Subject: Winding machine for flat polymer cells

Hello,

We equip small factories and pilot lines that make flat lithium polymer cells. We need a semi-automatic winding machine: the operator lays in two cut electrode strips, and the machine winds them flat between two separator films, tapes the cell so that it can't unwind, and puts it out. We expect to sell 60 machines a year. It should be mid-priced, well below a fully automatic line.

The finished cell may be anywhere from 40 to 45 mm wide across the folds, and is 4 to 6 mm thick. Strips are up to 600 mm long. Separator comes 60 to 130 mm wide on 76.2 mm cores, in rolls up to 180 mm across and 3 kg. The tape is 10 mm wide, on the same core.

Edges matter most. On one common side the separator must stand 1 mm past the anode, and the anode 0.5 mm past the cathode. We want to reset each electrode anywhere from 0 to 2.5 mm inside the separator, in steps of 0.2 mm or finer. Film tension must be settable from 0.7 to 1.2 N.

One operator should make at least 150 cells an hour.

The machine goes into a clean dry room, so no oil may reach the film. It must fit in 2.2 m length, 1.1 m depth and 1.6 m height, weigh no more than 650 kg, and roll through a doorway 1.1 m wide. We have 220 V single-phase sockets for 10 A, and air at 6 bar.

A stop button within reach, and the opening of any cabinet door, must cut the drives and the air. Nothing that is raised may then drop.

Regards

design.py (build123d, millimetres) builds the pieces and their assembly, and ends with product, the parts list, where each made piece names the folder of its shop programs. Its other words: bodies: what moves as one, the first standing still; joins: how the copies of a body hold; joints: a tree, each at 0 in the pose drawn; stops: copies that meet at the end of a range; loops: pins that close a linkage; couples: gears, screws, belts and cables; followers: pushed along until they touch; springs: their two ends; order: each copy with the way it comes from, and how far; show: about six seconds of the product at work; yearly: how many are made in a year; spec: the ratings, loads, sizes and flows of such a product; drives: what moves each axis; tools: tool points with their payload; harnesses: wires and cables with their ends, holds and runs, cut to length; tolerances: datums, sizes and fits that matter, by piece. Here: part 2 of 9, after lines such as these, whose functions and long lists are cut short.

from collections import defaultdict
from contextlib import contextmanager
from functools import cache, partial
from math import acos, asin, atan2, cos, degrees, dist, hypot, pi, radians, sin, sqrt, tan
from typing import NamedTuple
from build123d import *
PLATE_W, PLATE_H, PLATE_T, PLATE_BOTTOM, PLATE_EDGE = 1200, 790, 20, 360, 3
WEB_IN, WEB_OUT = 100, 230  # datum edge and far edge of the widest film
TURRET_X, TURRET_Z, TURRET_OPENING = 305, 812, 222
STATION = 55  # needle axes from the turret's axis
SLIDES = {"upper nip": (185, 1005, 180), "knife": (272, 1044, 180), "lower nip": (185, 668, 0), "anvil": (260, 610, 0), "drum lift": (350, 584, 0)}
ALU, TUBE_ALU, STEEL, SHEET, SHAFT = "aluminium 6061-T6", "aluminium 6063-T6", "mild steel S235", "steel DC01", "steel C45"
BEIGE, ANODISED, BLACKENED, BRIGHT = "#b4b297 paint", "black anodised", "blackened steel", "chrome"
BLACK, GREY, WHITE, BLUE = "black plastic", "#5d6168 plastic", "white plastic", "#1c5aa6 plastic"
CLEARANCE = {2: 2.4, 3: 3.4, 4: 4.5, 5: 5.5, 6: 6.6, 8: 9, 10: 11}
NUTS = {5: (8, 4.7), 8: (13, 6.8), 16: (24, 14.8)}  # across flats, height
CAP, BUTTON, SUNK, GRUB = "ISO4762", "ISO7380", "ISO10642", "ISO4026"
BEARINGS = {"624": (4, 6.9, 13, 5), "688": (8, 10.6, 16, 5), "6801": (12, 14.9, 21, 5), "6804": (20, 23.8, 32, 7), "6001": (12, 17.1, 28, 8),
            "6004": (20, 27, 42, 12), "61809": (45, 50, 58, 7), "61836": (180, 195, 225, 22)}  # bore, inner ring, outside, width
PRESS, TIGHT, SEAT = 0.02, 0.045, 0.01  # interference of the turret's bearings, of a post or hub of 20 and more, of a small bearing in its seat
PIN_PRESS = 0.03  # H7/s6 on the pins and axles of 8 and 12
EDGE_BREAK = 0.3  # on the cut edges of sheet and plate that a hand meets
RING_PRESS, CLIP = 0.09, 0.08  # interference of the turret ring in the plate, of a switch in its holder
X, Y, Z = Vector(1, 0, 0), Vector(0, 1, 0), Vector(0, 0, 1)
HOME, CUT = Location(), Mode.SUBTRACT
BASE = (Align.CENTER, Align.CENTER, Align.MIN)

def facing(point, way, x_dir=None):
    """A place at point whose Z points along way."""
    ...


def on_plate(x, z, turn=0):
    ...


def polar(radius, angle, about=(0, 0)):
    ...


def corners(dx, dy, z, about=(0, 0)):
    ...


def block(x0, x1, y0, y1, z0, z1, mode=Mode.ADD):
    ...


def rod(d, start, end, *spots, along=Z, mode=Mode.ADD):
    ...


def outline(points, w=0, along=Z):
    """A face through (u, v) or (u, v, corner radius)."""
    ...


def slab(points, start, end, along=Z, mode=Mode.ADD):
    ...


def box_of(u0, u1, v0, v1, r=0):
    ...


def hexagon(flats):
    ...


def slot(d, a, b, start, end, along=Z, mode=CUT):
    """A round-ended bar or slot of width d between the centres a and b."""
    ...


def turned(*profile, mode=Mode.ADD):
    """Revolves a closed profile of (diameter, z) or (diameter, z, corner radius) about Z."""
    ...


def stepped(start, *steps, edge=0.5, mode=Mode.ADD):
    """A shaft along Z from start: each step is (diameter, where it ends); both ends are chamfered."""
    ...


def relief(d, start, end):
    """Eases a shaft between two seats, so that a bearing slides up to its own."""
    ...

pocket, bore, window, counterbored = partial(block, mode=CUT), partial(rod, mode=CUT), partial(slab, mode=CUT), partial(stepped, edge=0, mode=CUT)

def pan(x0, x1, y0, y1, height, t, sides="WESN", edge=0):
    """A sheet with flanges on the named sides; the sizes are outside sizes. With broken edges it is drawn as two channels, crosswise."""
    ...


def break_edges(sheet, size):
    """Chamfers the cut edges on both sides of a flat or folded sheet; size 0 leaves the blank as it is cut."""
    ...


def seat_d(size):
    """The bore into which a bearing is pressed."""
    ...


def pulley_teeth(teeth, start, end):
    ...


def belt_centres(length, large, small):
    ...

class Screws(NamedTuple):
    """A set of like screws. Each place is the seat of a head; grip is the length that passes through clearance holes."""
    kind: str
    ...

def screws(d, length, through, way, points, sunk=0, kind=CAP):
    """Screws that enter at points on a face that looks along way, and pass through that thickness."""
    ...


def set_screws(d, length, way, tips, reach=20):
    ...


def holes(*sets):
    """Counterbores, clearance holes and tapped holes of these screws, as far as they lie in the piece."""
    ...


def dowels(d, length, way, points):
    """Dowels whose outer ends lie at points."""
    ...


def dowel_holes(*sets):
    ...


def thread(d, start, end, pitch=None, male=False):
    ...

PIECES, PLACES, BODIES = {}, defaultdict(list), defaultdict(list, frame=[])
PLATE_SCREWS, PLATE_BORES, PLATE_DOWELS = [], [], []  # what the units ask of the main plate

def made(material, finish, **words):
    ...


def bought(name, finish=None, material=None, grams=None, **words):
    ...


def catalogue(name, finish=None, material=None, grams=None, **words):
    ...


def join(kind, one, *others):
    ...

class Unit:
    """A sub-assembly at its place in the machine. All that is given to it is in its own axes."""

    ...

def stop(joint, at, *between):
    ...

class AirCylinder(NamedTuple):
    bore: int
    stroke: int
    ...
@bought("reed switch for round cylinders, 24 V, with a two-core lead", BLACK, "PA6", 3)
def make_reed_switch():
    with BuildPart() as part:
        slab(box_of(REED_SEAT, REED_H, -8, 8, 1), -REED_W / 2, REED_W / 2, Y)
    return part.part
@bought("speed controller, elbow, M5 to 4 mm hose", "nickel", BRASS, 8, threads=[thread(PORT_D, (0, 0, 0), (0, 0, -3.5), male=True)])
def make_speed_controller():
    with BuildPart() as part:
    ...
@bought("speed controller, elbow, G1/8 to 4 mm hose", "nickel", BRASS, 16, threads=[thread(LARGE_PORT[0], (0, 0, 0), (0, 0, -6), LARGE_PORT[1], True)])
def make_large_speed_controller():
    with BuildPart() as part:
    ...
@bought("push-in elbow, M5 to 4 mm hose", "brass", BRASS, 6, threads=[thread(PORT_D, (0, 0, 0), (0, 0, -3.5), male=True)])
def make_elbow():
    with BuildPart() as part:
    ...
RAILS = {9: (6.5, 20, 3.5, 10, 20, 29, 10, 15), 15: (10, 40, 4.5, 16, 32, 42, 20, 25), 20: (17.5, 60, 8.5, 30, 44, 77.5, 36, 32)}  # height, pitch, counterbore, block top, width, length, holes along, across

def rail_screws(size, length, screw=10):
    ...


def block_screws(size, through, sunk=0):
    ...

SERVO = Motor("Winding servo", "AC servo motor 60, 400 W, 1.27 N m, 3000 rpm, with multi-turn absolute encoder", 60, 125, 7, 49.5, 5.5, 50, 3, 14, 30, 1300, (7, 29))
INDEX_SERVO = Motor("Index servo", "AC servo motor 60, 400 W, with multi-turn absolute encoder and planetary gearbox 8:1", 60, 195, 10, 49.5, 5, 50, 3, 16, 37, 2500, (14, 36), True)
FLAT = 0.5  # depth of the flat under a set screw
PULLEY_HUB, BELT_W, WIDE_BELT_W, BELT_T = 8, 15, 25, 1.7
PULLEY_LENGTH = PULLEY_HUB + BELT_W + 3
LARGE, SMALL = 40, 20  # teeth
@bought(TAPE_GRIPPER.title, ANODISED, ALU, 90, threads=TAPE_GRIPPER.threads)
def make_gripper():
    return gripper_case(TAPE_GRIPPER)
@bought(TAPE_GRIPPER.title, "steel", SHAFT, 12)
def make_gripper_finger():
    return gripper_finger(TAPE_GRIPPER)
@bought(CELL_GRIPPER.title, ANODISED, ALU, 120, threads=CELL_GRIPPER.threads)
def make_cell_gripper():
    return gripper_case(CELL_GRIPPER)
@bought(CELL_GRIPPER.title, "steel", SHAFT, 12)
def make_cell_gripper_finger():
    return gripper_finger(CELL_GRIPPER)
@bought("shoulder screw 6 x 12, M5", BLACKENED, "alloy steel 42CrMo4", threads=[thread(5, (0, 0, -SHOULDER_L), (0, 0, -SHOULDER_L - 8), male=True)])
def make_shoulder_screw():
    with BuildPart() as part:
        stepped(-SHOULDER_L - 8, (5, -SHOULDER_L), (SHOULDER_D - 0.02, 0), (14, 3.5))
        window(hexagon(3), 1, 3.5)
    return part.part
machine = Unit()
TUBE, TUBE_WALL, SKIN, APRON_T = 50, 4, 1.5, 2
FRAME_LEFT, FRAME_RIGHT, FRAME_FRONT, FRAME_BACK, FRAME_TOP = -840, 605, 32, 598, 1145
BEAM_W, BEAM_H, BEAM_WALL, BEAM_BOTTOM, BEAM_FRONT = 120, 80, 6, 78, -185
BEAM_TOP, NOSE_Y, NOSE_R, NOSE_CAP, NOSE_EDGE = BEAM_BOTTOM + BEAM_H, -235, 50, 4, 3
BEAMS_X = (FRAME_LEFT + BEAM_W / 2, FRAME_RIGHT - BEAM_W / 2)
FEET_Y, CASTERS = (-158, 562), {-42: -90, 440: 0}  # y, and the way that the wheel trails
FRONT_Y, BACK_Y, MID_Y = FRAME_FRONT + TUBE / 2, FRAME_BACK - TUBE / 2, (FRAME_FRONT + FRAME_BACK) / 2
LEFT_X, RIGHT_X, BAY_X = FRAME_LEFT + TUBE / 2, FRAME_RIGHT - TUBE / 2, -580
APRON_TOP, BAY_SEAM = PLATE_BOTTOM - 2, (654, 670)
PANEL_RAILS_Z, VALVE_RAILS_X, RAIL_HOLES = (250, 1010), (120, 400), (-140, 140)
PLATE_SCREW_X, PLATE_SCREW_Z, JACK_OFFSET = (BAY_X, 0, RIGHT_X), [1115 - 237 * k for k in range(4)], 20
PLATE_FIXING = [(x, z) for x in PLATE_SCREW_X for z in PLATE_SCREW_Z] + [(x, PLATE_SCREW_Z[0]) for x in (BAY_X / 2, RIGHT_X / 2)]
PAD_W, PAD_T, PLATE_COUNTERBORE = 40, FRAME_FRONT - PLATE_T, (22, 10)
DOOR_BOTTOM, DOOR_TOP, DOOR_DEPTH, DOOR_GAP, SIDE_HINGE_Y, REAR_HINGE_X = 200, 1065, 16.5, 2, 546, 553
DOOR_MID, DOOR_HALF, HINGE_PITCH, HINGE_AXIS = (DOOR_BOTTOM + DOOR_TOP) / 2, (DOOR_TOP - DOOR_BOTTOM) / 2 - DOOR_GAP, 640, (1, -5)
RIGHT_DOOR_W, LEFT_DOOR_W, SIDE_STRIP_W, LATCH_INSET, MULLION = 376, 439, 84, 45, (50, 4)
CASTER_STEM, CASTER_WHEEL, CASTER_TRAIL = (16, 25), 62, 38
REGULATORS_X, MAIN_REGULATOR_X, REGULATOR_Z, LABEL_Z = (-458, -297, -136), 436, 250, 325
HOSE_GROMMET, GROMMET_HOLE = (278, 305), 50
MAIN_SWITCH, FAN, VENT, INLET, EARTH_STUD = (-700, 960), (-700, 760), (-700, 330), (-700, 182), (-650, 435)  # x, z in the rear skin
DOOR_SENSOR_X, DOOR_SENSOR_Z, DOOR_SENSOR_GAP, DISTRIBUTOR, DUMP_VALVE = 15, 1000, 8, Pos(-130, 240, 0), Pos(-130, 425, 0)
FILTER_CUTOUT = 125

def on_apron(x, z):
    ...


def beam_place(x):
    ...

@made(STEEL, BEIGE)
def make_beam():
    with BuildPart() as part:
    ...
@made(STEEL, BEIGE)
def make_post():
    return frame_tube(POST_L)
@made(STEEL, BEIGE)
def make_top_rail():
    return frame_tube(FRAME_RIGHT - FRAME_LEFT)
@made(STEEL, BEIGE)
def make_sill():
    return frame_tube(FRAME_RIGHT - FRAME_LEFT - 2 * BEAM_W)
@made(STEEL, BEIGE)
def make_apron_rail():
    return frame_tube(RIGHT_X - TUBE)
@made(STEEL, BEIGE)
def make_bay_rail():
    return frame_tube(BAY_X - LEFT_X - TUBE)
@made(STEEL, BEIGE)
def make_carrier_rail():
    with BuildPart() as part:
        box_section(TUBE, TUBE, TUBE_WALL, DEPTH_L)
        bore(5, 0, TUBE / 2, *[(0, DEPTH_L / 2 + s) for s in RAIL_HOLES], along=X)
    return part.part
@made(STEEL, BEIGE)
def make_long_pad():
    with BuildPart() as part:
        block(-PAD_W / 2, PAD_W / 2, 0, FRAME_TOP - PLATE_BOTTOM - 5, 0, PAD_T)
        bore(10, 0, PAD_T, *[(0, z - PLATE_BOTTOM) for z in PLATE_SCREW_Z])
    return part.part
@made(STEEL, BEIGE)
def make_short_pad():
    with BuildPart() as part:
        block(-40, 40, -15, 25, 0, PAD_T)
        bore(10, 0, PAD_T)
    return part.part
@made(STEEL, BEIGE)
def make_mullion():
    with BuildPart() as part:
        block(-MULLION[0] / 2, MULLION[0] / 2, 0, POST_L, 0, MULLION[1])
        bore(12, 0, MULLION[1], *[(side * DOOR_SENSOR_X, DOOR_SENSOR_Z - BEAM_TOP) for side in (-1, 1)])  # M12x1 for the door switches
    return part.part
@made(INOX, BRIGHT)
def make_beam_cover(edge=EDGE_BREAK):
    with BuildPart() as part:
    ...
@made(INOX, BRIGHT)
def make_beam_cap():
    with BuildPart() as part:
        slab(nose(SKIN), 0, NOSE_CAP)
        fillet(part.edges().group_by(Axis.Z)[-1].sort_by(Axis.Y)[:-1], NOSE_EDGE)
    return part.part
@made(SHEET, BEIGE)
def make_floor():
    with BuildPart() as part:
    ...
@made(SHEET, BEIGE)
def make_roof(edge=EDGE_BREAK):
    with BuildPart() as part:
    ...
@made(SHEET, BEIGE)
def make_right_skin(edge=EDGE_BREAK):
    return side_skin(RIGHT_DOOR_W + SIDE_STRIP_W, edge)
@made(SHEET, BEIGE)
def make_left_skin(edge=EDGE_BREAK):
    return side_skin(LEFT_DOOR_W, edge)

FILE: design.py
@made(SHEET, BEIGE)
def make_rear_skin(edge=EDGE_BREAK):
    with BuildPart() as part:
        block(FRAME_LEFT - SKIN, FRAME_RIGHT + SKIN, BEAM_BOTTOM, FRAME_TOP, 0, SKIN)
        window(box_of(-REAR_HINGE_X, REAR_HINGE_X, DOOR_BOTTOM, DOOR_TOP, 2), 0, SKIN)
        for x, z in (FAN, VENT):
            window([(x + u, z + v, r) for u, v, r in centred(FILTER_CUTOUT, FILTER_CUTOUT, 2)], 0, SKIN)
        break_edges(part, edge)
        bore(22.5, 0, SKIN, MAIN_SWITCH)
        bore(20.5, 0, SKIN, INLET)
    return part.part


# The front panels lie face down: X is the machine's x, Y points down from the floor, the flanges rise toward the frame.
FRONT_PANEL = facing((0, PLATE_T, 0), Y)
REGULATOR_SCREWS = screws(4, 10, 2, Z, [(x, 52, 2) for x in (-14, 14)], kind=BUTTON)
APRON_SPARE_X, APRON_SPARE_Z = [x + dx for x in REGULATORS_X for dx in (-12, 12)] + [120], 338  # spare holes
REGULATOR_HOSES_X, MAIN_HOSE_X = (-27, 45), -48


def bay_panel(bottom, top):
    with BuildPart() as part:
        pan(FRAME_LEFT, -PLATE_W / 2 - 1, -top, -bottom, PAD_T, SKIN, "SN")
    return part.part


@made(SHEET, BEIGE)
def make_upper_bay_panel():
    return bay_panel(BAY_SEAM[1], FRAME_TOP)


@made(SHEET, BEIGE)
def make_lower_bay_panel():
    return bay_panel(BEAM_TOP + NOSE_CAP, BAY_SEAM[0])


@made(SHEET, BEIGE)
def make_apron(edge=EDGE_BREAK):
    regulators = [on_apron(x, REGULATOR_Z) for x in (*REGULATORS_X, MAIN_REGULATOR_X)]
    with BuildPart() as part:
        pan(FRAME_LEFT + BEAM_W, FRAME_RIGHT, -APRON_TOP, -BEAM_BOTTOM, PAD_T, APRON_T, "SN")
        pocket(FRAME_LEFT, -PLATE_W / 2, -APRON_TOP, -BEAM_TOP - NOSE_CAP + 1, 0, PAD_T)
        pocket(FRAME_RIGHT - BEAM_W, FRAME_RIGHT, -BEAM_TOP, 0, 0, PAD_T)
        break_edges(part, edge)
        holes(REGULATOR_SCREWS.at(*regulators).within(FRONT_PANEL))
        bore(CLEARANCE[5], 0, APRON_T, *[(x, -APRON_SPARE_Z) for x in APRON_SPARE_X])
        bore(14, 0, APRON_T, *[(x + dx, -REGULATOR_Z) for x in REGULATORS_X for dx in REGULATOR_HOSES_X], (MAIN_REGULATOR_X + MAIN_HOSE_X, -REGULATOR_Z))
        bore(GROMMET_HOLE, 0, APRON_T, (HOSE_GROMMET[0], -HOSE_GROMMET[1]))
    return part.part


def door(width):
    """X runs from the hinge side, Z points into the cabinet."""
    with BuildPart() as part:
        pan(DOOR_GAP, width - DOOR_GAP, -DOOR_HALF, DOOR_HALF, DOOR_DEPTH, SKIN)
        bore(22.3, 0, SKIN, (width - LATCH_INSET, 0))
    return part.part


@made(SHEET, BEIGE)
def make_right_door():
    return door(RIGHT_DOOR_W)


@made(SHEET, BEIGE)
def make_left_door():
    return door(LEFT_DOOR_W)


@made(SHEET, BEIGE)
def make_rear_door():
    return door(REAR_HINGE_X)


@made(SHEET, BEIGE)
def make_side_strip():
    with BuildPart() as part:
        pan(DOOR_GAP, SIDE_STRIP_W - DOOR_GAP, -DOOR_HALF, DOOR_HALF, DOOR_DEPTH, SKIN)
    return part.part


HINGE, HINGE_R, HINGE_HALF = "weld-on block hinge 10 x 60, lift-off, for either hand", -HINGE_AXIS[1], 30


def hinge_block(reach, start):
    slab([(0, -HINGE_R), (reach, -HINGE_R), (reach, HINGE_R), (0, HINGE_R)], start, start + HINGE_HALF - 0.5, Y)


@bought(HINGE, BEIGE, STEEL)
def make_hinge_pin_half():
    with BuildPart() as part:
        hinge_block(-17, -HINGE_HALF)
        rod(2 * HINGE_R - 0.2, -HINGE_HALF, 0, along=Y)
        rod(5, 0, 22, along=Y)
    return part.part


@bought(HINGE, BEIGE, STEEL)
def make_hinge_socket_half():
    with BuildPart() as part:
        hinge_block(19, 0.5)
        rod(2 * HINGE_R - 0.2, 0, HINGE_HALF, along=Y)
        bore(5.1, 0, 23, along=Y)
    return part.part


@bought("quarter-turn latch with key, 22", BRIGHT, "zinc", threads=[thread(22, (0, 0, 0), (0, 0, 18), 1, True)])
def make_latch():
    with BuildPart() as part:
        stepped(-4, (28, 0), (22, DOOR_DEPTH + MULLION[1]))
        bore(10.1, -4, DOOR_DEPTH + MULLION[1])
    return part.part


@bought("quarter-turn latch with key, 22", "zinc steel", STEEL)
def make_latch_cam():
    behind = DOOR_DEPTH + MULLION[1]
    with BuildPart() as part:
        rod(10, -4, behind)
        slot(16, (0, 0), (28, 0), behind, behind + 4, mode=Mode.ADD)
        pocket(-1, 1, -3.5, 3.5, -4, 2)
    return part.part


@cache
def make_ring_nut(d):
    with BuildPart() as part:
        slab(hexagon(d + 5), 0, 4)
        bore(d, 0, 4)
    return part.part


def fit_ring_nut(unit, d, at, travel=60, pitch=1, then=()):
    PIECES[f"Ring nut M{d}"] = catalogue(f"panel nut M{d}x{pitch}", "zinc steel", STEEL, threads=[thread(d, (0, 0, 0), (0, 0, 4), pitch)])
    way = Unit(at).axis()
    return unit.put(f"Ring nut M{d}", at, [way * travel, *then] if then else way, travel)


FOOT = "levelling foot M16 x 100, pad 90"


@bought(FOOT, "#a39a62 paint", STEEL, 520, threads=[thread(16, (0, 0, 42), (0, 0, 130), male=True)])
def make_levelling_foot():
    with BuildPart() as part:
        turned((0, 10), (90, 10), (90, 26, 6), (30, 31), (16, 31), (16, 130), (0, 130))
        turned((88, 18), (92, 18), (92, 20), (88, 20), mode=CUT)  # groove round the rim
        slab(hexagon(24), 30, 42)
    return part.part


@bought(FOOT, "black rubber", "rubber NR")
def make_foot_pad():
    with BuildPart() as part:
        turned((0, 0), (84, 0, 4), (88, 10), (0, 10))
    return part.part


CASTER, CASTER_AXLE = "swivel caster 62, 200 kg, stem M16 x 25", (CASTER_TRAIL, CASTER_WHEEL / 2 + 2 - BEAM_BOTTOM)


@bought(CASTER, "zinc steel", STEEL, 450, threads=[thread(CASTER_STEM[0], (0, 0, 0), (0, 0, CASTER_STEM[1]), male=True)])
def make_caster():
    x, z = CASTER_AXLE
    with BuildPart() as part:
        stepped(-12, (58, 0), CASTER_STEM)
        for side in (-1, 1):
            slab([(-20, -10), (30, -10), (x + 14, z - 6, 8), (x - 4, z - 14, 8)], side * 16, side * 19, Y)
        rod(10, -21, 21, CASTER_AXLE, along=Y)
    return part.part


@bought(CASTER, BLACK, "PA6", 110)
def make_caster_wheel():
    with BuildPart() as part:
        turned((10.1, -15.8), (30, -15.8), (30, -14), (CASTER_WHEEL, -14, 5), (CASTER_WHEEL, 14, 5), (30, 14), (30, 15.8), (10.1, 15.8))
    return part.part


DOORS = {"right door": ("Right door", RIGHT_DOOR_W, facing((FRAME_RIGHT + SKIN, SIDE_HINGE_Y, DOOR_MID), -X, -Y)),
         "left door": ("Left door", LEFT_DOOR_W, facing((FRAME_LEFT - SKIN, SIDE_HINGE_Y, DOOR_MID), X, -Y)),
         "rear door 1": ("Rear door", REAR_HINGE_X, facing((REAR_HINGE_X, FRAME_BACK + SKIN, DOOR_MID), -Y, -X)),
         "rear door 2": ("Rear door", REAR_HINGE_X, facing((-REAR_HINGE_X, FRAME_BACK + SKIN, DOOR_MID), -Y, X))}
DOOR_SWING = {"right door": 180, "left door": 180, "rear door 1": 180, "rear door 2": 167}


def fit_frame():
    """MAG-welded frame; the fixed skins are stitch-welded to it, and all but the bright beam covers is painted as one."""
    def weld(name, at, way, *to, travel=1600):
        copy = machine.put(name, at, way, travel)
        join("weld", copy, *to)
        return copy

    left = weld("Beam", beam_place(BEAMS_X[0]), Z)
    sills = [weld("Sill", facing((FRAME_LEFT + BEAM_W, y, BEAM_TOP - TUBE / 2), X), Z, left) for y in (FRONT_Y, BACK_Y)]
    right = weld("Beam", beam_place(BEAMS_X[1]), X, *sills)
    across = lambda x, z, up=X: facing((x, FRAME_FRONT + TUBE, z), Y, up)
    valve_rails = [weld("Carrier rail", across(x, BEAM_TOP - TUBE / 2, Z), Z, *sills) for x in VALVE_RAILS_X]
    floor = weld("Floor", Pos(0, MID_Y, BEAM_TOP), Z, left, right, *valve_rails)
    feet = [(LEFT_X, FRONT_Y, left), (BAY_X, FRONT_Y, sills[0]), (0, FRONT_Y, sills[0]), (RIGHT_X, FRONT_Y, right),
            (LEFT_X, BACK_Y, left), (BAY_X, BACK_Y, sills[1]), (RIGHT_X, BACK_Y, right)]
    posts = {(x, y): weld("Post", Pos(x, y, BEAM_TOP), Z, under) for x, y, under in feet}
    front = {x: post for (x, y), post in posts.items() if y == FRONT_Y}
    apron_rails = [weld("Apron rail", facing((a + TUBE / 2, FRONT_Y, PLATE_BOTTOM), X), -Y, front[a], front[b]) for a, b in ((BAY_X, 0), (0, RIGHT_X))]
    bay_rail = weld("Bay rail", facing((LEFT_X + TUBE / 2, FRONT_Y, sum(BAY_SEAM) / 2), X), -Y, front[LEFT_X], front[BAY_X])
    for z in PANEL_RAILS_Z:
        weld("Carrier rail", across(BAY_X, z, -X), Z, front[BAY_X], posts[BAY_X, BACK_Y])
    tops = [weld("Top rail", facing((FRAME_LEFT, y, FRAME_TOP - TUBE / 2), X), Z, *[p for (_, py), p in posts.items() if py == y]) for y in (FRONT_Y, BACK_Y)]
    ends = [weld("Carrier rail", across(x, FRAME_TOP - TUBE / 2, -Z), Z, *tops) for x in (LEFT_X, RIGHT_X)]  # here the holes vent the welding
    pads = [weld("Long pad", on_plate(x, PLATE_BOTTOM) * Pos(0, 0, -FRAME_FRONT), -Y, front[x]) for x in PLATE_SCREW_X]
    pads += [weld("Short pad", on_plate(x, z) * Pos(0, 0, -FRAME_FRONT), -Y, tops[0]) for x, z in PLATE_FIXING[-2:]]
    mullions = {}
    for name, below, above in (("right door", right, ends[1]), ("left door", left, ends[0]), ("rear door 1", sills[1], tops[1])):
        u = Unit(DOORS[name][2])
        inward, (x, y, _) = u.axis(), u.point(DOORS[name][1], 0, DOOR_DEPTH)
        mullions[name] = weld("Mullion", facing((x, y, BEAM_TOP), inward, Z.cross(inward)), -inward, below, above)
    mullions["rear door 2"] = mullions["rear door 1"]
    weld("Apron", FRONT_PANEL, -Y, *apron_rails)
    bay_panel = weld("Upper bay panel", FRONT_PANEL, -Y, bay_rail, front[LEFT_X])
    weld("Lower bay panel", FRONT_PANEL, -Y, bay_rail, front[LEFT_X])
    skins = {"right door": weld("Right skin", facing((FRAME_RIGHT, 0, 0), X), X, right, front[RIGHT_X], posts[RIGHT_X, BACK_Y]),
             "left door": weld("Left skin", facing((FRAME_LEFT - SKIN, 0, 0), X), -X, left, front[LEFT_X], posts[LEFT_X, BACK_Y])}
    weld("Side strip", DOORS["right door"][2] * Pos(RIGHT_DOOR_W, 0, 0), X, mullions["right door"])
    skins["rear door 1"] = skins["rear door 2"] = weld("Rear skin", on_plate(0, 0) * Pos(0, 0, -FRAME_BACK - SKIN), Y, sills[1], tops[1])
    roof = weld("Roof", Pos(0, 0, FRAME_TOP), Z, *tops, bay_panel)
    for x, beam in zip(BEAMS_X, (left, right)):
        join("weld", beam, *machine.nut(16, [Pos(x, y, BEAM_BOTTOM + BEAM_WALL) for y in CASTERS], 5, [-Y * 900]))
        cover = weld("Beam cover", Pos(x, 0, BEAM_BOTTOM) if beam == right else Pos(x, 0, BEAM_TOP) * Rot(0, 180, 0), -Y, beam)
        weld("Beam cap", Pos(x, 0, BEAM_TOP), -Y, cover)
        for y in FEET_Y:
            join("weld", *machine.nut(16, [Pos(x, y, BEAM_BOTTOM) * Rot(180, 0, 0)], 100), beam)
    for k, (x, y) in enumerate((x, y) for x in BEAMS_X for y in CASTERS):
        u, wheel = machine.sub(Pos(x, y, BEAM_BOTTOM) * Rot(0, 0, CASTERS[y])), f"caster {k + 1}"
        u.step([u.copy("Caster"), u.copy("Caster wheel", facing((CASTER_AXLE[0], 0, CASTER_AXLE[1]), Y), wheel)], -Z)
        u.joint(wheel, "hinge", (CASTER_AXLE[0], 0, CASTER_AXLE[1]), Y)  # the fork swivels too, and the feet screw up to set the wheels down
    for k, (x, y) in enumerate((x, y) for x in BEAMS_X for y in FEET_Y):
        with machine.sub(Pos(x, y, 0)).aside(f"foot {k + 1}", -Z) as u:
            u.step([u.copy("Levelling foot"), u.copy("Foot pad")])
            u.nut(16, [Pos(0, 0, BEAM_BOTTOM - 2 * NUTS[16][1])], 100)
    return skins, mullions, roof


def fit_doors():
    for name, (piece, width, at) in DOORS.items():
        u, latch = machine.sub(at, name), name + " latch"
        lock = u.sub(Pos(width - LATCH_INSET, 0, 0))
        lock.put("Latch cam", way=[-X * 20, -Z * 400], body=latch)
        with u.aside(name, -Z):
            leaf = u.put(piece)
            lock.put("Latch", way=-Z)
            fit_ring_nut(lock, 22, Pos(0, 0, SKIN))
            join("glue", leaf, u.put("Door magnet", Pos(width - DOOR_SENSOR_X, (DOOR_SENSOR_Z - DOOR_MID) * u.way(Y)[2], SKIN)))
            if name == "left door":
                fit_earth_stud("door stud", leaf, facing((FRAME_LEFT, SIDE_HINGE_Y - 35, BOND_Z[0]), X, Z), body=name)
        upright = HOME if u.way(Y)[2] > 0 else Rot(180, 0, 0)  # the pin points up, and the door rests on its shoulder
        for y in (-HINGE_PITCH / 2, HINGE_PITCH / 2):  # the halves are welded before painting; the door is hung on them, and lifts off, when open
            place = Pos(HINGE_AXIS[0], y, HINGE_AXIS[1]) * upright
            pin, socket = u.step([u.copy("Hinge pin half", place, "frame"), u.copy("Hinge socket half", place)], -Z)
            join("weld", pin, SKINS[name])
            join("weld", socket, leaf)
        u.joint(name, "hinge", (HINGE_AXIS[0], 0, HINGE_AXIS[1]), Y, (0, DOOR_SWING[name]), on="frame", after={latch: 90}, holds_by="hand")
        lock.joint(latch, "hinge", (0, 0, 10), Z, (0, 90))
        stop(name, 0, leaf, MULLIONS[name])


# ================================================================ main plate
PLATE = on_plate(0, PLATE_BOTTOM + PLATE_H / 2)
TURRET = on_plate(TURRET_X, TURRET_Z)
TURRET_FIXING = [(x, y) for x in (-97, 97) for y in (97, -130)]
PLATE_FIXING_SCREWS = screws(10, 20, PLATE_T, Z, [(x, z, 0) for x, z in PLATE_FIXING], PLATE_COUNTERBORE[1]).at(on_plate(0, 0))
TURRET_SCREWS = screws(10, 30, PLATE_T, Z, [(x, y, 0) for x, y in TURRET_FIXING], PLATE_COUNTERBORE[1])
JACK_HOLES = [(x, z + side * JACK_OFFSET) for x, z in PLATE_FIXING for side in (-1, 1) if z in PLATE_SCREW_Z[::3]]
JACK_HOLES.remove(min(JACK_HOLES, key=lambda p: dist(p, SLIDES["knife"][:2])))  # the knife slide's foot stands there
JACK_HOLES += [(0, PLATE_SCREW_Z[1] + JACK_OFFSET), (0, PLATE_SCREW_Z[2] - JACK_OFFSET)]  # clear of the chutes' feet
SUNK_MOUTHS = (8, 25)  # the holes in the face that get the edge break from a countersink
SPARE_HOLES = [(14, 512, 662), (5, 105, 423), (5, 434, 620), (5, -69, 784), (8, -133, 853), (5, -144, 469), (5, 308, 444), (5, 308, 414)]  # d, x, z: for other cell sizes


@made(STEEL, BRIGHT)
def make_main_plate():
    flat = lambda x, z: (x, z - PLATE_BOTTOM - PLATE_H / 2)
    with BuildPart() as part:
        block(-PLATE_W / 2, PLATE_W / 2, -PLATE_H / 2, PLATE_H / 2, -PLATE_T, 0)
        chamfer(part.edges().group_by(Axis.Z)[-1], PLATE_EDGE)
        chamfer(part.edges().group_by(Axis.Z)[0], EDGE_BREAK)
        for corner in corners(PLATE_W, PLATE_H, 0):
            window([polar(EDGE_BREAK, 90 * k, corner) for k in range(4)], -PLATE_T, 0)
        bore(PLATE_COUNTERBORE[0], -PLATE_COUNTERBORE[1], 0, *[flat(*p) for p in PLATE_FIXING], *[flat(TURRET_X + x, TURRET_Z + y) for x, y in TURRET_FIXING])
        bore(8, -PLATE_T, 0, *[flat(*p) for p in JACK_HOLES])  # for jack screws, and for swivel lifting eyes
        for d, x, z in SPARE_HOLES + [(d, p[0], p[2]) for d, p in PLATE_BORES]:
            bore(d, -PLATE_T, 0, flat(x, z))
        kinds = defaultdict(list)
        for s in PLATE_SCREWS:
            kinds[s[:5]] += s.within(PLATE).places
        holes(*[Screws(*kind, places) for kind, places in kinds.items()])
        dowel_holes(*[s.at(PLATE.inverse()) for s in PLATE_DOWELS])
        chamfer([e for e in part.faces().sort_by(Axis.Z)[-1].edges().filter_by(GeomType.CIRCLE) if SUNK_MOUTHS[0] <= 2 * e.radius <= SUNK_MOUTHS[1]], EDGE_BREAK)
    return part.part


# ================================================================ turret (origin on its axis at the plate's face)
CHEEK_W, CHEEK_H, CHEEK_T, REAR_CHEEK_Z = 280, 300, 30, -154
SIDE_T, SIDE_END, WALL_T = 12, -442, 12
DISC_D, DISC_SEAT, DISC_FACE, FRONT_DISC_END, REAR_DISC_START, REAR_DISC_END = 190, 180, -2, -77, -124, -185
TIE_R, TIE_D, TIE_SPIGOT = 60, 30, (18, 6)
FRONT_FIXTURE, REAR_FIXTURE = corners(24, 28, 0), corners(64, 120, 0)  # holes by which the discs are held for boring
SLEEVE_D, SLEEVE_BORE, SLEEVE_NOSE, SLEEVE_END, NOSE_D = 45, 38, 94, -200, 49.5
# The needle: one half is fixed to its shaft, the other to a rocker that a spring holds open, clear of the sleeve. In the needle's last 6 of travel the rocker's roller climbs
# a cam in the sleeve and stops on its flat top: the half swings out and down, pinches the film, and is locked at a width of 36. Drawn back, it lets go and the girth falls by 4 to 6.
NEEDLE_W, NEEDLE_T, NEEDLE_ROOT, NEEDLE_END, NEEDLE_TIP, NEEDLE_STROKE = 36, 6, 50, 235, 244, 160
HALF_W, NEEDLE_EDGE, NEEDLE_BEVEL = 30, 1, 10
HALF_X = (HALF_W - NEEDLE_W) / 2
NEEDLE_MOUTH = (NEEDLE_TIP - WEB_OUT, 1.2)  # length and rise of the slit's lead-in
NEEDLE_SECTION = [(HALF_X + side * x, y) for side in (1, -1) for x, y in [(HALF_W / 2, 0), (HALF_W / 2, NEEDLE_EDGE), (HALF_W / 2 - NEEDLE_BEVEL, NEEDLE_T / 2)][::side]]
STRIP_W, STRIP_T, STRIP_PROUD, STRIP_NOSE = 4, 1.5, 0.2, 8  # the soft strip in each pinch face
STRIP_ENDS = (0, WEB_IN + 1), (0, WEB_OUT - STRIP_W / 2 - 1)
HEAD_D, HEAD_Z, GUIDE_RING, GUIDE_RINGS_Z = 37.6, (SLEEVE_END + NEEDLE_STROKE, 80), (35, 6), (-38, 11)  # ring: groove, width
TANG_W, TANG_PLAY, TANG_END, BLADE_BED_Y, BLADE_BED_Z = 16, 0.06, HEAD_Z[1] + 1.5, 0.5, 45  # each blade's tang lies in a groove, whose walls take the load on its edge
TANG_CUTS = [box_of(*sorted((HALF_X + side * (TANG_W - TANG_PLAY) / 2, HALF_X + side * (HALF_W / 2 + 3))), NEEDLE_ROOT - 3, TANG_END, 1) for side in (-1, 1)]
PINCH_ANGLE, PINCH_SWING = 20, 1.1  # the slit opens 0.8 at the film's rear edge and 1.7 at its front edge
PINCH_AXES = Rot(0, 0, PINCH_ANGLE)  # the rocker swings about Y, and opens toward X
ROCKER_X, ROCKER_Y, ROCKER_PLAY, ROCKER_PIVOT, ROCKER_STOP, ROCKER_BUSH = (-13, 12, 14.5), (-6, 9), 0.04, (0, -20), (7, 24), (8, 10)
ROCKER_MID, ROCKER_FLOOR, ROCKER_TAIL, DOWEL_FLAT = sum(ROCKER_Y) / 2, ROCKER_X[0] - 0.5, ROCKER_PIVOT[1] - 7, 15.5
PINCH_SPRING = (9, 1.4, 6, 22, 15)  # outside, wire, coils, free and fitted length
PINCH_SEAT = ROCKER_FLOOR + PINCH_SPRING[4]
CAM_TOP, CAM_Z, CAM_FLAT, CAM_ANGLE, CAM_THREAD, CAM_END, CAM_SLOT = 17.3, 40, 6, 25, (12, 1), 24, (1.5, 1.2)
CAM_ROLLER = CAM_TOP - BEARINGS["624"][2] / 2, CAM_Z
ROLLER_POCKET, ROLLER_FLOOR = 6.2, CAM_TOP - BEARINGS["624"][2] - 0.5  # width and floor of the roller's pocket in the rocker
LAND_X, LAND_HALF = CAM_ROLLER[0] - 3.5, 4.5  # the land behind the roller's inner ring: where it starts, and its run-out to each side
KEY_HOLE = 6.5  # in the sleeve, over each blade screw: the blades are changed from the front
STRIPPER_Z, STRIPPER_PLAY, STRIPPER_SEAT = (HEAD_Z[1] + 2, WEB_IN - 2), 0.4, 42.5
STRIPPER_FLAT = STRIPPER_SEAT / 2 - 1.75
STRIPPER_WINDOW, STRIPPER_CORNER = NEEDLE_W + 3, 2.5  # the window's length, and its corners for a cutter of 4
SHANK_D, SHANK_FLATS = 20, 16
MODULE, SUN_TEETH, PLANET_TEETH, GEAR_BACK = 2, 22, 33, -216
# Each needle has a servo of its own: A is driven through the sun shaft, B through the sun tube round it, in a second plane of gears.
PLANET_FACES = {"A": (SLEEVE_END - 7, SLEEVE_END), "B": (GEAR_BACK, GEAR_BACK + 7)}
SUN_FACES = {"A": (SLEEVE_END - 7.5, SLEEVE_END + 1), "B": (GEAR_BACK - 1, GEAR_BACK + 7.5)}
SUN_TUBE_D, SUN_TUBE_BORE, SUN_TUBE_END = 38, 24, SIDE_END + WALL_T + 2
SUN_TUBE_PULLEY = SUN_TUBE_END + PULLEY_HUB + PULLEY_LENGTH
COLLAR_D, COLLAR_Z, COLLAR_T, COLLAR_NECK = 48, -228, 6, 30
FORK_Z, FORK_TIP, FORK_HALF, FORK_PLAY, LEAD_IN = COLLAR_Z - COLLAR_T / 2, 72, 12, 0.2, (7, 2)  # lead-in: length, depth
TRACK_Z, TRACK_T, TRACK_Y, TRACK_RAMP = COLLAR_Z + 1 - NEEDLE_STROKE, 12, (21, 90), 3
INDEX_TEETH, INDEX_PINION, INDEX_RIM, INDEX_BELT, WINDING_BELT, INDEX_WALL_Z = 128, 32, REAR_CHEEK_Z - 3, 825, 400, -194
INDEX_Y, SERVO_Y = -belt_centres(INDEX_BELT, INDEX_TEETH, INDEX_PINION), belt_centres(WINDING_BELT, LARGE, SMALL)
LOCK_Z, LOCK_D, LOCK_BUSH, LOCK_BLOCK = -62, 12, (18, 12), (92, 150)
LOCK_SLOT, LOCK_FLOAT = LOCK_D + 0.02, 0.6  # the bush's slot closes 0.02 as it is pressed in; it leaves the pin this much each way along the turret's axis
SIDE_OUT, NEEDLE_RAIL_L, LINK_T, PUSH_Y, PUSH_Z = CHEEK_W / 2 + SIDE_T, 250, 12, 50, -275
FORK_GUIDE, FORK_RAIL_SCREW = 20, 20  # its block bears 200 N m each way; a stalled cylinder puts 21 in pitch and 9 in yaw on it
LINK_IN = SIDE_OUT + RAILS[FORK_GUIDE][3]
PUSH_X = LINK_IN + LINK_T / 2
NEEDLE_CYLINDER, LOCK_CYLINDER = AirCylinder(20, NEEDLE_STROKE, 68, 44), AirCylinder(16, 15, 56, 38)
STATIONS = {"A": Rot(0, 0, 180) * Pos(STATION, 0, 0), "B": Pos(STATION, 0, 0)}  # A winds, B is at the tape drum
BOTH_SIDES = (HOME, Rot(0, 0, 180))
NEEDLE_RAIL = facing((SIDE_OUT, -35, FORK_Z - NEEDLE_STROKE / 2), X, Z)
SERVOS_AT = {"A": facing((0, SERVO_Y, SIDE_END + WALL_T), -Z, X), "B": facing((0, -SERVO_Y, SIDE_END), Z)}
INDEX_AT = facing((0, INDEX_Y, INDEX_WALL_Z - WALL_T), Z)

CHEEK_SCREWS = screws(8, 25, SIDE_T, X, [(SIDE_OUT, y, z) for y in (-120, 120) for z in (-PLATE_T - CHEEK_T / 2, REAR_CHEEK_Z + CHEEK_T / 2)])
DRIVE_WALL_SCREWS = screws(6, 25, SIDE_T, X, [(SIDE_OUT, y, SIDE_END + WALL_T / 2) for y in (-80, 80)])
INDEX_WALL_SCREWS = screws(6, 25, SIDE_T, X, [(SIDE_OUT, y, INDEX_WALL_Z - WALL_T / 2) for y in (-120, -140)])
INDEX_WALL_SCREWS_LEFT = screws(6, 25, SIDE_T, -X, [(-SIDE_OUT, y, INDEX_WALL_Z - WALL_T / 2) for y in (-120, -140)])
TRACK_SCREWS = [screws(5, 25, SIDE_T, X * side, [(side * SIDE_OUT, y, TRACK_Z + TRACK_T / 2) for y in (64, 80)]) for side in (1, -1)]
TIE_SCREWS = screws(10, 120, FRONT_DISC_END + TIE_SPIGOT[1] - REAR_DISC_END, -Z, [(0, y, REAR_DISC_END) for y in (-TIE_R, TIE_R)], 11)
NEEDLE_SCREWS_Z, SCREW_SHORT = (56, 74), 0.6  # the blade screws end this far under the pinch face
NEEDLE_SCREWS = screws(3, 12, SLEEVE_BORE / 2 - NEEDLE_T / 2, -Y, [(-HALF_X, -SLEEVE_BORE / 2, z) for z in NEEDLE_SCREWS_Z], SLEEVE_BORE / 2 - 12 - SCREW_SHORT)
PINCH_SCREWS = screws(3, 6, SLEEVE_BORE / 2 - NEEDLE_T / 2, Y, [(HALF_X, SLEEVE_BORE / 2, z) for z in NEEDLE_SCREWS_Z], SLEEVE_BORE / 2 - 6 - SCREW_SHORT)
ROCKER_DOWELS = dowels(6, 30, -Y, [(x, 1 - DOWEL_FLAT, z) for x, z in (ROCKER_PIVOT, ROCKER_STOP)])  # in the rocker's axes, as is the roller's pin
ROLLER_PIN = dowels(4, 14, Y, [(CAM_ROLLER[0], ROCKER_Y[1] - 0.5, CAM_Z)])
STRIPPER_SCREW = set_screws(4, 5, Y, [(0, STRIPPER_FLAT, HEAD_Z[1] + 8)])
TURRET_DOWELS = dowels(6, 30, Z, [(x, 0, 10 - PLATE_T) for x in (-126, 126)])
CHEEK_DOWELS = dowels(6, 30, X, [(SIDE_OUT, 100, z) for z in (-PLATE_T - CHEEK_T / 2, REAR_CHEEK_Z + CHEEK_T / 2)])  # and the side plates' edges stand on the main plate
DOWEL_GRIP = 6  # the drive plate's dowels stand proud for a collet puller: the plate comes off for a new belt
DRIVE_WALL_DOWELS = dowels(6, 30, X, [(SIDE_OUT + DOWEL_GRIP, 60, SIDE_END + WALL_T / 2)])
EYE_BOLT = (10, 23)  # thread and depth of the hole for a lifting eye, over the turret's centre of mass
PLANET_SCREWS = set_screws(5, 6, Y, [(0, SLEEVE_D / 2 - FLAT, -193)])
COLLAR_SCREW = screws(8, 25, COLLAR_T, -Z, [(0, 0, COLLAR_Z - COLLAR_T)])
FORK_SCREWS = screws(5, 20, LINK_T, X, [(LINK_IN + LINK_T, y, FORK_Z) for y in (-6, 6)], 5.5)
LINK_SCREWS = block_screws(FORK_GUIDE, LINK_T, 5.5).at(NEEDLE_RAIL * Pos(NEEDLE_STROKE / 2, 0, 0))
PUSH_SCREWS = screws(6, 25, SIDE_T, -X, [(CHEEK_W / 2, PUSH_Y + y, PUSH_Z - 10) for y in (-18, 18)])
LOCK_SCREWS = screws(6, 25, 24, -Z, [(x, y, LOCK_Z - 12) for x in (-18, 18) for y in (122, 140)], 10.5)
SERVO_SCREWS = screws(5, 25, SERVO.flange + WALL_T, -Z, corners(SERVO.square, SERVO.square, -SERVO.flange))

GEARBOX_SCREWS = screws(5, 20, WALL_T, Z, corners(INDEX_SERVO.square, INDEX_SERVO.square, WALL_T))
GEAR_CASE, GEAR_ROOM = (94, GEAR_BACK - 4.5), (73, GEAR_BACK - 2)  # width, and where it ends
GEAR_CASE_SCREWS = screws(4, 35, REAR_DISC_END - GEAR_CASE[1], -Z, corners(56, (GEAR_CASE[0] + GEAR_ROOM[0]) / 2, GEAR_CASE[1])[::3], 6)
TAKE_UP = 2  # each way, in the motors' slots
NUT_PLATE_T = 5


@made(ALU, ANODISED)
def make_turret_ring():
    outside = TURRET_OPENING + RING_PRESS
    with BuildPart() as part:
        turned((210, -PLATE_T), (outside - 2, -PLATE_T), (outside, 1 - PLATE_T), (outside, -3), (206, -3), (204, -6), (DISC_D + 2, -6), (DISC_D + 2, 1 - PLATE_T), (210, 1 - PLATE_T))
    return part.part


def cheek(z, *fixings):
    """A bearing plate from z to z + CHEEK_T."""
    slab(box_of(-CHEEK_W / 2, CHEEK_W / 2, -CHEEK_H / 2, CHEEK_H / 2), z, z + CHEEK_T)
    bore(215, z, z + CHEEK_T)
    holes(CHEEK_SCREWS.at(*BOTH_SIDES), *fixings)
    dowel_holes(CHEEK_DOWELS.at(*BOTH_SIDES))


@made(ALU, "aluminium")
def make_front_bearing_plate():
    with BuildPart() as part:
        cheek(-PLATE_T - CHEEK_T, TURRET_SCREWS, LOCK_SCREWS)
        bore(BEARINGS["61836"][2] - PRESS, -PLATE_T - BEARINGS["61836"][3], -PLATE_T)
        dowel_holes(TURRET_DOWELS)
    return part.part


@made(ALU, "aluminium")
def make_rear_bearing_plate():
    with BuildPart() as part:
        cheek(REAR_CHEEK_Z)
        bore(BEARINGS["61836"][2] - PRESS, REAR_CHEEK_Z, REAR_CHEEK_Z + BEARINGS["61836"][3])
        bore(EYE_BOLT[0], CHEEK_H / 2 - EYE_BOLT[1], CHEEK_H / 2, (0, REAR_CHEEK_Z + CHEEK_T / 2), along=Y)
    return part.part


@made(ALU, "aluminium")
def make_turret_side_plate():
    with BuildPart() as part:
        slab([(-CHEEK_H / 2, -PLATE_T), (CHEEK_H / 2, -PLATE_T), (CHEEK_H / 2, -220), (100, SIDE_END), (-100, SIDE_END), (-CHEEK_H / 2, -220)], CHEEK_W / 2, SIDE_OUT, X)
        window(box_of(-FORK_HALF - 2, FORK_HALF + 2, FORK_Z - NEEDLE_STROKE - 16, FORK_Z + 16, 6), CHEEK_W / 2, SIDE_OUT, X)
        holes(CHEEK_SCREWS, DRIVE_WALL_SCREWS, INDEX_WALL_SCREWS, INDEX_WALL_SCREWS_LEFT.at(BOTH_SIDES[1]), TRACK_SCREWS[0], TRACK_SCREWS[1].at(BOTH_SIDES[1]))
        holes(PUSH_SCREWS, rail_screws(FORK_GUIDE, NEEDLE_RAIL_L, FORK_RAIL_SCREW).at(NEEDLE_RAIL))
        dowel_holes(CHEEK_DOWELS, DRIVE_WALL_DOWELS)
    return part.part


def motor_slots(y, z0, z1):
    slot(SERVO.spigot + 0.2, (0, y - TAKE_UP), (0, y + TAKE_UP), z0, z1)
    for u, v, _ in corners(SERVO.square, SERVO.square, 0, (0, y)):
        slot(CLEARANCE[5], (u, v - TAKE_UP), (u, v + TAKE_UP), z0, z1)


@made(ALU, "aluminium")
def make_drive_plate():
    half = CHEEK_W / 2
    with BuildPart() as part:
        top = [(half, 100), (45, SERVO_Y + 42, 10), (-45, SERVO_Y + 42, 10), (-half, 100)]
        slab(top + [(-p[0], -p[1], *p[2:]) for p in top], SIDE_END, SIDE_END + WALL_T)
        bore(seat_d("6004"), SIDE_END, SIDE_END + WALL_T)
        for side in (1, -1):
            motor_slots(side * SERVO_Y, SIDE_END, SIDE_END + WALL_T)
        holes(DRIVE_WALL_SCREWS.at(*BOTH_SIDES))
        dowel_holes(DRIVE_WALL_DOWELS.at(*BOTH_SIDES))
    return part.part


@made(STEEL, "zinc steel")
def make_servo_nut_plate():
    """It slides with its motor as the belt is taken up; its open side lets a key to the pulley's set screw."""
    with BuildPart() as part:
        slab(box_of(-33, 33, -33, 33, 4), 0, NUT_PLATE_T)
        slot(36, (0, 0), (0, SERVO.side), 0, NUT_PLATE_T)
        bore(SERVO_SCREWS.d, 0, NUT_PLATE_T, *corners(SERVO.square, SERVO.square, 0))
    return part.part


@made(ALU, "aluminium")
def make_index_motor_plate():
    half = CHEEK_W / 2
    with BuildPart() as part:
        slab([(-half, -110), (-half, -150), (-45, INDEX_Y - 42, 10), (45, INDEX_Y - 42, 10), (half, -150), (half, -110)], INDEX_WALL_Z - WALL_T, INDEX_WALL_Z)
        motor_slots(INDEX_Y, INDEX_WALL_Z - WALL_T, INDEX_WALL_Z)
        holes(INDEX_WALL_SCREWS, INDEX_WALL_SCREWS_LEFT)
    return part.part


def disc_bores(face, inner_face, fixture):
    """The sleeves' bearings sit in face, the tie bars' spigots in inner_face."""
    inward, stations = (1 if inner_face > face else -1), [(-STATION, 0), (STATION, 0)]
    bore(54, face, inner_face, *stations)
    bore(seat_d("61809"), face, face + inward * BEARINGS["61809"][3], *stations)
    bore(TIE_SPIGOT[0], inner_face, inner_face - inward * TIE_SPIGOT[1], (0, -TIE_R), (0, TIE_R))
    bore(CLEARANCE[6], face, inner_face, *fixture)
    holes(TIE_SCREWS)


@made(SHAFT, BLACKENED)
def make_front_disc():
    with BuildPart() as part:
        stepped(FRONT_DISC_END, (DISC_SEAT - 2, -PLATE_T - BEARINGS["61836"][3]), (DISC_SEAT, -PLATE_T), (DISC_D, DISC_FACE), edge=1.5)
        disc_bores(DISC_FACE, FRONT_DISC_END, FRONT_FIXTURE)
        for side in (-1, 1):
            bore(LOCK_BUSH[0], side * (DISC_SEAT / 2 - 2 - LOCK_BUSH[1]), side * DISC_SEAT / 2, (0, LOCK_Z), along=Y)
    return part.part


@made(SHAFT, BLACKENED)
def make_rear_disc():
    with BuildPart() as part:
        pulley_teeth(INDEX_TEETH, REAR_DISC_END, INDEX_RIM)
        stepped(INDEX_RIM, (DISC_D, REAR_CHEEK_Z), (DISC_SEAT, REAR_CHEEK_Z + BEARINGS["61836"][3]), (DISC_SEAT - 2, REAR_DISC_START), edge=0)
        disc_bores(REAR_DISC_END, REAR_DISC_START, REAR_FIXTURE)
        counterbored(REAR_DISC_END, (seat_d("6004"), REAR_DISC_END + BEARINGS["6004"][3]), (36, REAR_DISC_START))
        holes(GEAR_CASE_SCREWS)
    return part.part


@made(ALU, "aluminium")
def make_gear_case():
    """Turns with the turret; it keeps the grease on the four gears, and fingers out of them."""
    stations = (-STATION, 0), (STATION, 0)
    with BuildPart() as part:
        slot(GEAR_CASE[0], *stations, GEAR_CASE[1], REAR_DISC_END, mode=Mode.ADD)
        slot(GEAR_ROOM[0], *stations, GEAR_ROOM[1], REAR_DISC_END)
        bore(SUN_TUBE_D + 2, GEAR_CASE[1], GEAR_ROOM[1])
        bore(COLLAR_NECK + 2, GEAR_CASE[1], GEAR_ROOM[1], *stations)
        holes(GEAR_CASE_SCREWS)
    return part.part


@made(SHAFT, BLACKENED)
def make_tie_bar():
    spigot, depth = TIE_SPIGOT[0] - 0.02, TIE_SPIGOT[1] - 0.5
    with BuildPart() as part:
        stepped(REAR_DISC_START - depth, (spigot, REAR_DISC_START), (TIE_D, FRONT_DISC_END), (spigot, FRONT_DISC_END + depth))
        bore(CLEARANCE[10], REAR_DISC_START - depth, FRONT_DISC_END + depth)
    return part.part


def lock_bush_blank():
    (d, length), pilot = LOCK_BUSH, LOCK_D - 1
    with BuildPart() as part:
        stepped(0, (d + PIN_PRESS, length))
        turned((0, 0), (pilot, 0), (pilot, length - 1.5), (pilot + 3, length), (0, length), mode=CUT)
    return part.part


@made("tool steel O1", "steel")
def make_lock_bush():
    """Its slot lies along the turret's axis, so that the pin sets the angle and nothing else."""
    with BuildPart() as part:
        add(lock_bush_blank())
        slot(LOCK_SLOT, (0, -LOCK_FLOAT), (0, LOCK_FLOAT), 0, LOCK_BUSH[1])
    return part.part


@made(SHAFT, BLACKENED, threads=[thread(CAM_THREAD[0], *[(*polar(d / 2, PINCH_ANGLE), CAM_Z) for d in (NOSE_D, SLEEVE_BORE)], CAM_THREAD[1])])
def make_needle_sleeve():
    with BuildPart() as part:
        seat = BEARINGS["61809"][3]
        stepped(SLEEVE_END, (SLEEVE_D, DISC_FACE), (NOSE_D, SLEEVE_NOSE))
        relief(SLEEVE_D, REAR_DISC_END + seat, DISC_FACE - seat)
        turned((0, SLEEVE_END), (SLEEVE_BORE, SLEEVE_END), (SLEEVE_BORE, STRIPPER_Z[0] - 4), (STRIPPER_SEAT, STRIPPER_Z[0] - 0.5), (STRIPPER_SEAT, SLEEVE_NOSE), (0, SLEEVE_NOSE), mode=CUT)
        for side in (1, -1):
            bore(KEY_HOLE, 0, side * NOSE_D, *[(side * HALF_X, z) for z in NEEDLE_SCREWS_Z], along=Y)
        with Locations(PINCH_AXES * facing((0, 0, CAM_Z), X)):
            Cylinder(CAM_THREAD[0] / 2, NOSE_D, align=BASE, mode=CUT)
        pocket(-10, 10, SLEEVE_D / 2 - FLAT, SLEEVE_D, -197, -189)
        holes(STRIPPER_SCREW)
    return part.part


def stripper_window():
    """It follows the needle's backs, shut and open, with a little play, and is round at both ends."""
    x, y, edge = STRIPPER_WINDOW / 2, NEEDLE_T / 2 + STRIPPER_PLAY, NEEDLE_EDGE + STRIPPER_PLAY
    far, near = NEEDLE_W / 2 - NEEDLE_BEVEL, HALF_X + HALF_W / 2 - NEEDLE_BEVEL
    shift, lift = polar((NEEDLE_TIP - ROCKER_PIVOT[1]) * radians(PINCH_SWING), PINCH_ANGLE)
    rim = [(x, -edge), (x, edge + lift), (near + shift, y + lift), (shift - far, y + lift), (-x, edge + lift), (-x, -edge), (-near, -y), (far, -y)]
    return [(*p, STRIPPER_CORNER) for p in rim]


@made(ALU, ANODISED)
def make_stripper():
    """Closes the sleeve's nose and holds the cell's end while the needle is drawn out"""
    with BuildPart() as part:
        stepped(STRIPPER_Z[0], (STRIPPER_SEAT - 0.04, SLEEVE_NOSE), (NOSE_D, STRIPPER_Z[1]))
        window(stripper_window(), *STRIPPER_Z)
        pocket(-10, 10, STRIPPER_FLAT, STRIPPER_SEAT, HEAD_Z[1] + 4, HEAD_Z[1] + 12)
    return part.part


def shank(play, start, end, mode=Mode.ADD):
    r, half = (SHANK_D - play) / 2, (SHANK_FLATS - play) / 2
    x = sqrt(r * r - half * half)
    arcs = [[Vector(s * x, -s * half, start), Vector(s * r, 0, start), Vector(s * x, s * half, start)] for s in (1, -1)]
    rim = Wire([Edge.make_three_point_arc(*arcs[0]), Edge.make_line(arcs[0][2], arcs[1][0]), Edge.make_three_point_arc(*arcs[1]), Edge.make_line(arcs[1][2], arcs[0][0])])
    extrude(Face(rim), end - start, dir=Z, mode=mode)


def blade_bed(axes):
    """Cuts the bed and the groove for the tang of a blade that lies in these axes."""
    nose = HEAD_Z[1] + 5
    bed, groove = box_of(-HEAD_D, HEAD_D, BLADE_BED_Z, nose), box_of(HALF_X - TANG_W / 2, HALF_X + TANG_W / 2, NEEDLE_ROOT - 3.5, nose, 3)
    for plan, y in ((bed, BLADE_BED_Y), (groove, NEEDLE_T / 2)):
        extrude(axes * outline(plan, y, Y), HEAD_D, dir=Unit(axes).way(-Y), mode=CUT)


@made("alloy steel 42CrMo4", "steel")
def make_needle_shaft():
    head, nose = HEAD_Z
    with BuildPart() as part:
        stepped(head, (HEAD_D, nose), edge=1)
        for z in GUIDE_RINGS_Z:
            turned((GUIDE_RING[0], z), (HEAD_D, z), (HEAD_D, z + GUIDE_RING[1]), (GUIDE_RING[0], z + GUIDE_RING[1]), mode=CUT)
        shank(0.06, COLLAR_Z, head)
        turned((SHANK_D - 1.5, head - 3), (SHANK_D, head - 3), (SHANK_D, head), (SHANK_D - 1.5, head), mode=CUT)  # undercut: the shoulder stops flat on the gear
        blade_bed(BOTH_SIDES[1])
        extrude(PINCH_AXES * outline(box_of(*ROCKER_Y, ROCKER_TAIL - 4.5, BLADE_BED_Z + 4.5, 4), ROCKER_FLOOR, X), HEAD_D, dir=Unit(PINCH_AXES).way(X), mode=CUT)
        extrude(PINCH_AXES * outline(box_of(-HEAD_D, HEAD_D, -HEAD_D, -DOWEL_FLAT), ROCKER_STOP[1] - 5), 10, dir=Z, mode=CUT)  # the drill starts on this flat
        with Locations(*ROCKER_DOWELS.at(PINCH_AXES).places):
            Cylinder(ROCKER_DOWELS.d / 2, 2 * HEAD_D, mode=CUT)
        holes(NEEDLE_SCREWS, COLLAR_SCREW)
    return part.part


@bought("slit guide ring 38 x 35 x 6, filled PTFE", "#6b5a48 plastic", "PTFE", flexible=True)
def make_guide_ring():
    with BuildPart() as part:
        rod(SLEEVE_BORE - 0.04, 0, GUIDE_RING[1])
        bore(GUIDE_RING[0], 0, GUIDE_RING[1])
        pocket(-0.5, 0.5, 0, SLEEVE_BORE, 0, GUIDE_RING[1])
    return part.part


@made("alloy steel 42CrMo4", "#3a3d40 paint")
def make_needle_rocker():
    """In its own axes. It carries the moving half and never touches the sleeve; its flanks are coated with PTFE"""
    (x0, x1, ear), (y0, y1), (x, z) = ROCKER_X, ROCKER_Y, ROCKER_STOP
    _, _, roller, width = BEARINGS["624"]
    with BuildPart() as part:
        slab([(x0, ROCKER_TAIL, 3), (x1, ROCKER_TAIL, 3), (x1, z - 4, 8), (ear, z + 4, 8), (ear, NEEDLE_ROOT, 8), (x1, HEAD_Z[1]), (x0, HEAD_Z[1])], y0 + ROCKER_PLAY, y1 - ROCKER_PLAY, Y)
        blade_bed(PINCH_AXES.inverse())
        bore(ROCKER_BUSH[0], y0, y1, ROCKER_PIVOT, along=Y)
        swing = radians(PINCH_SWING)
        slot(ROCKER_DOWELS.d + 1, (x + 0.5 - (z - ROCKER_PIVOT[1]) * swing, z + x * swing), (x + 0.5, z), y0, y1, Y)  # its end stops the open rocker on the second dowel
        slot(ROLLER_POCKET, *[(0, CAM_Z + side * (roller / 2 - 1)) for side in (-1, 1)], ROLLER_FLOOR, ear, X)
        # The land backs the inner ring while the pin is pressed in, with this cheek on the anvil, and keeps the outer ring off the cheek.
        block(LAND_X, ear, -ROLLER_POCKET / 2, -width / 2, CAM_Z - LAND_HALF, CAM_Z + LAND_HALF)
        bore(ROLLER_POCKET, LAND_X, ear, *[(0, CAM_Z + side * LAND_HALF) for side in (-1, 1)], along=X)
        bore(PINCH_SPRING[0] + 0.5, x0, PINCH_SEAT, (ROCKER_MID, z), along=X)
        bore(ROLLER_PIN.d, y0, y1, CAM_ROLLER, along=Y)
        holes(PINCH_SCREWS.within(PINCH_AXES))
    return part.part


@bought("dry plain bush 6 x 8 x 10, bearing polymer", GREY, "PA6-GF30")
def make_rocker_bush():
    with BuildPart() as part:
        stepped(0, (ROCKER_BUSH[0] + TIGHT, ROCKER_BUSH[1]), edge=0.3)
        bore(ROCKER_DOWELS.d + 0.03, 0, ROCKER_BUSH[1])
    return part.part
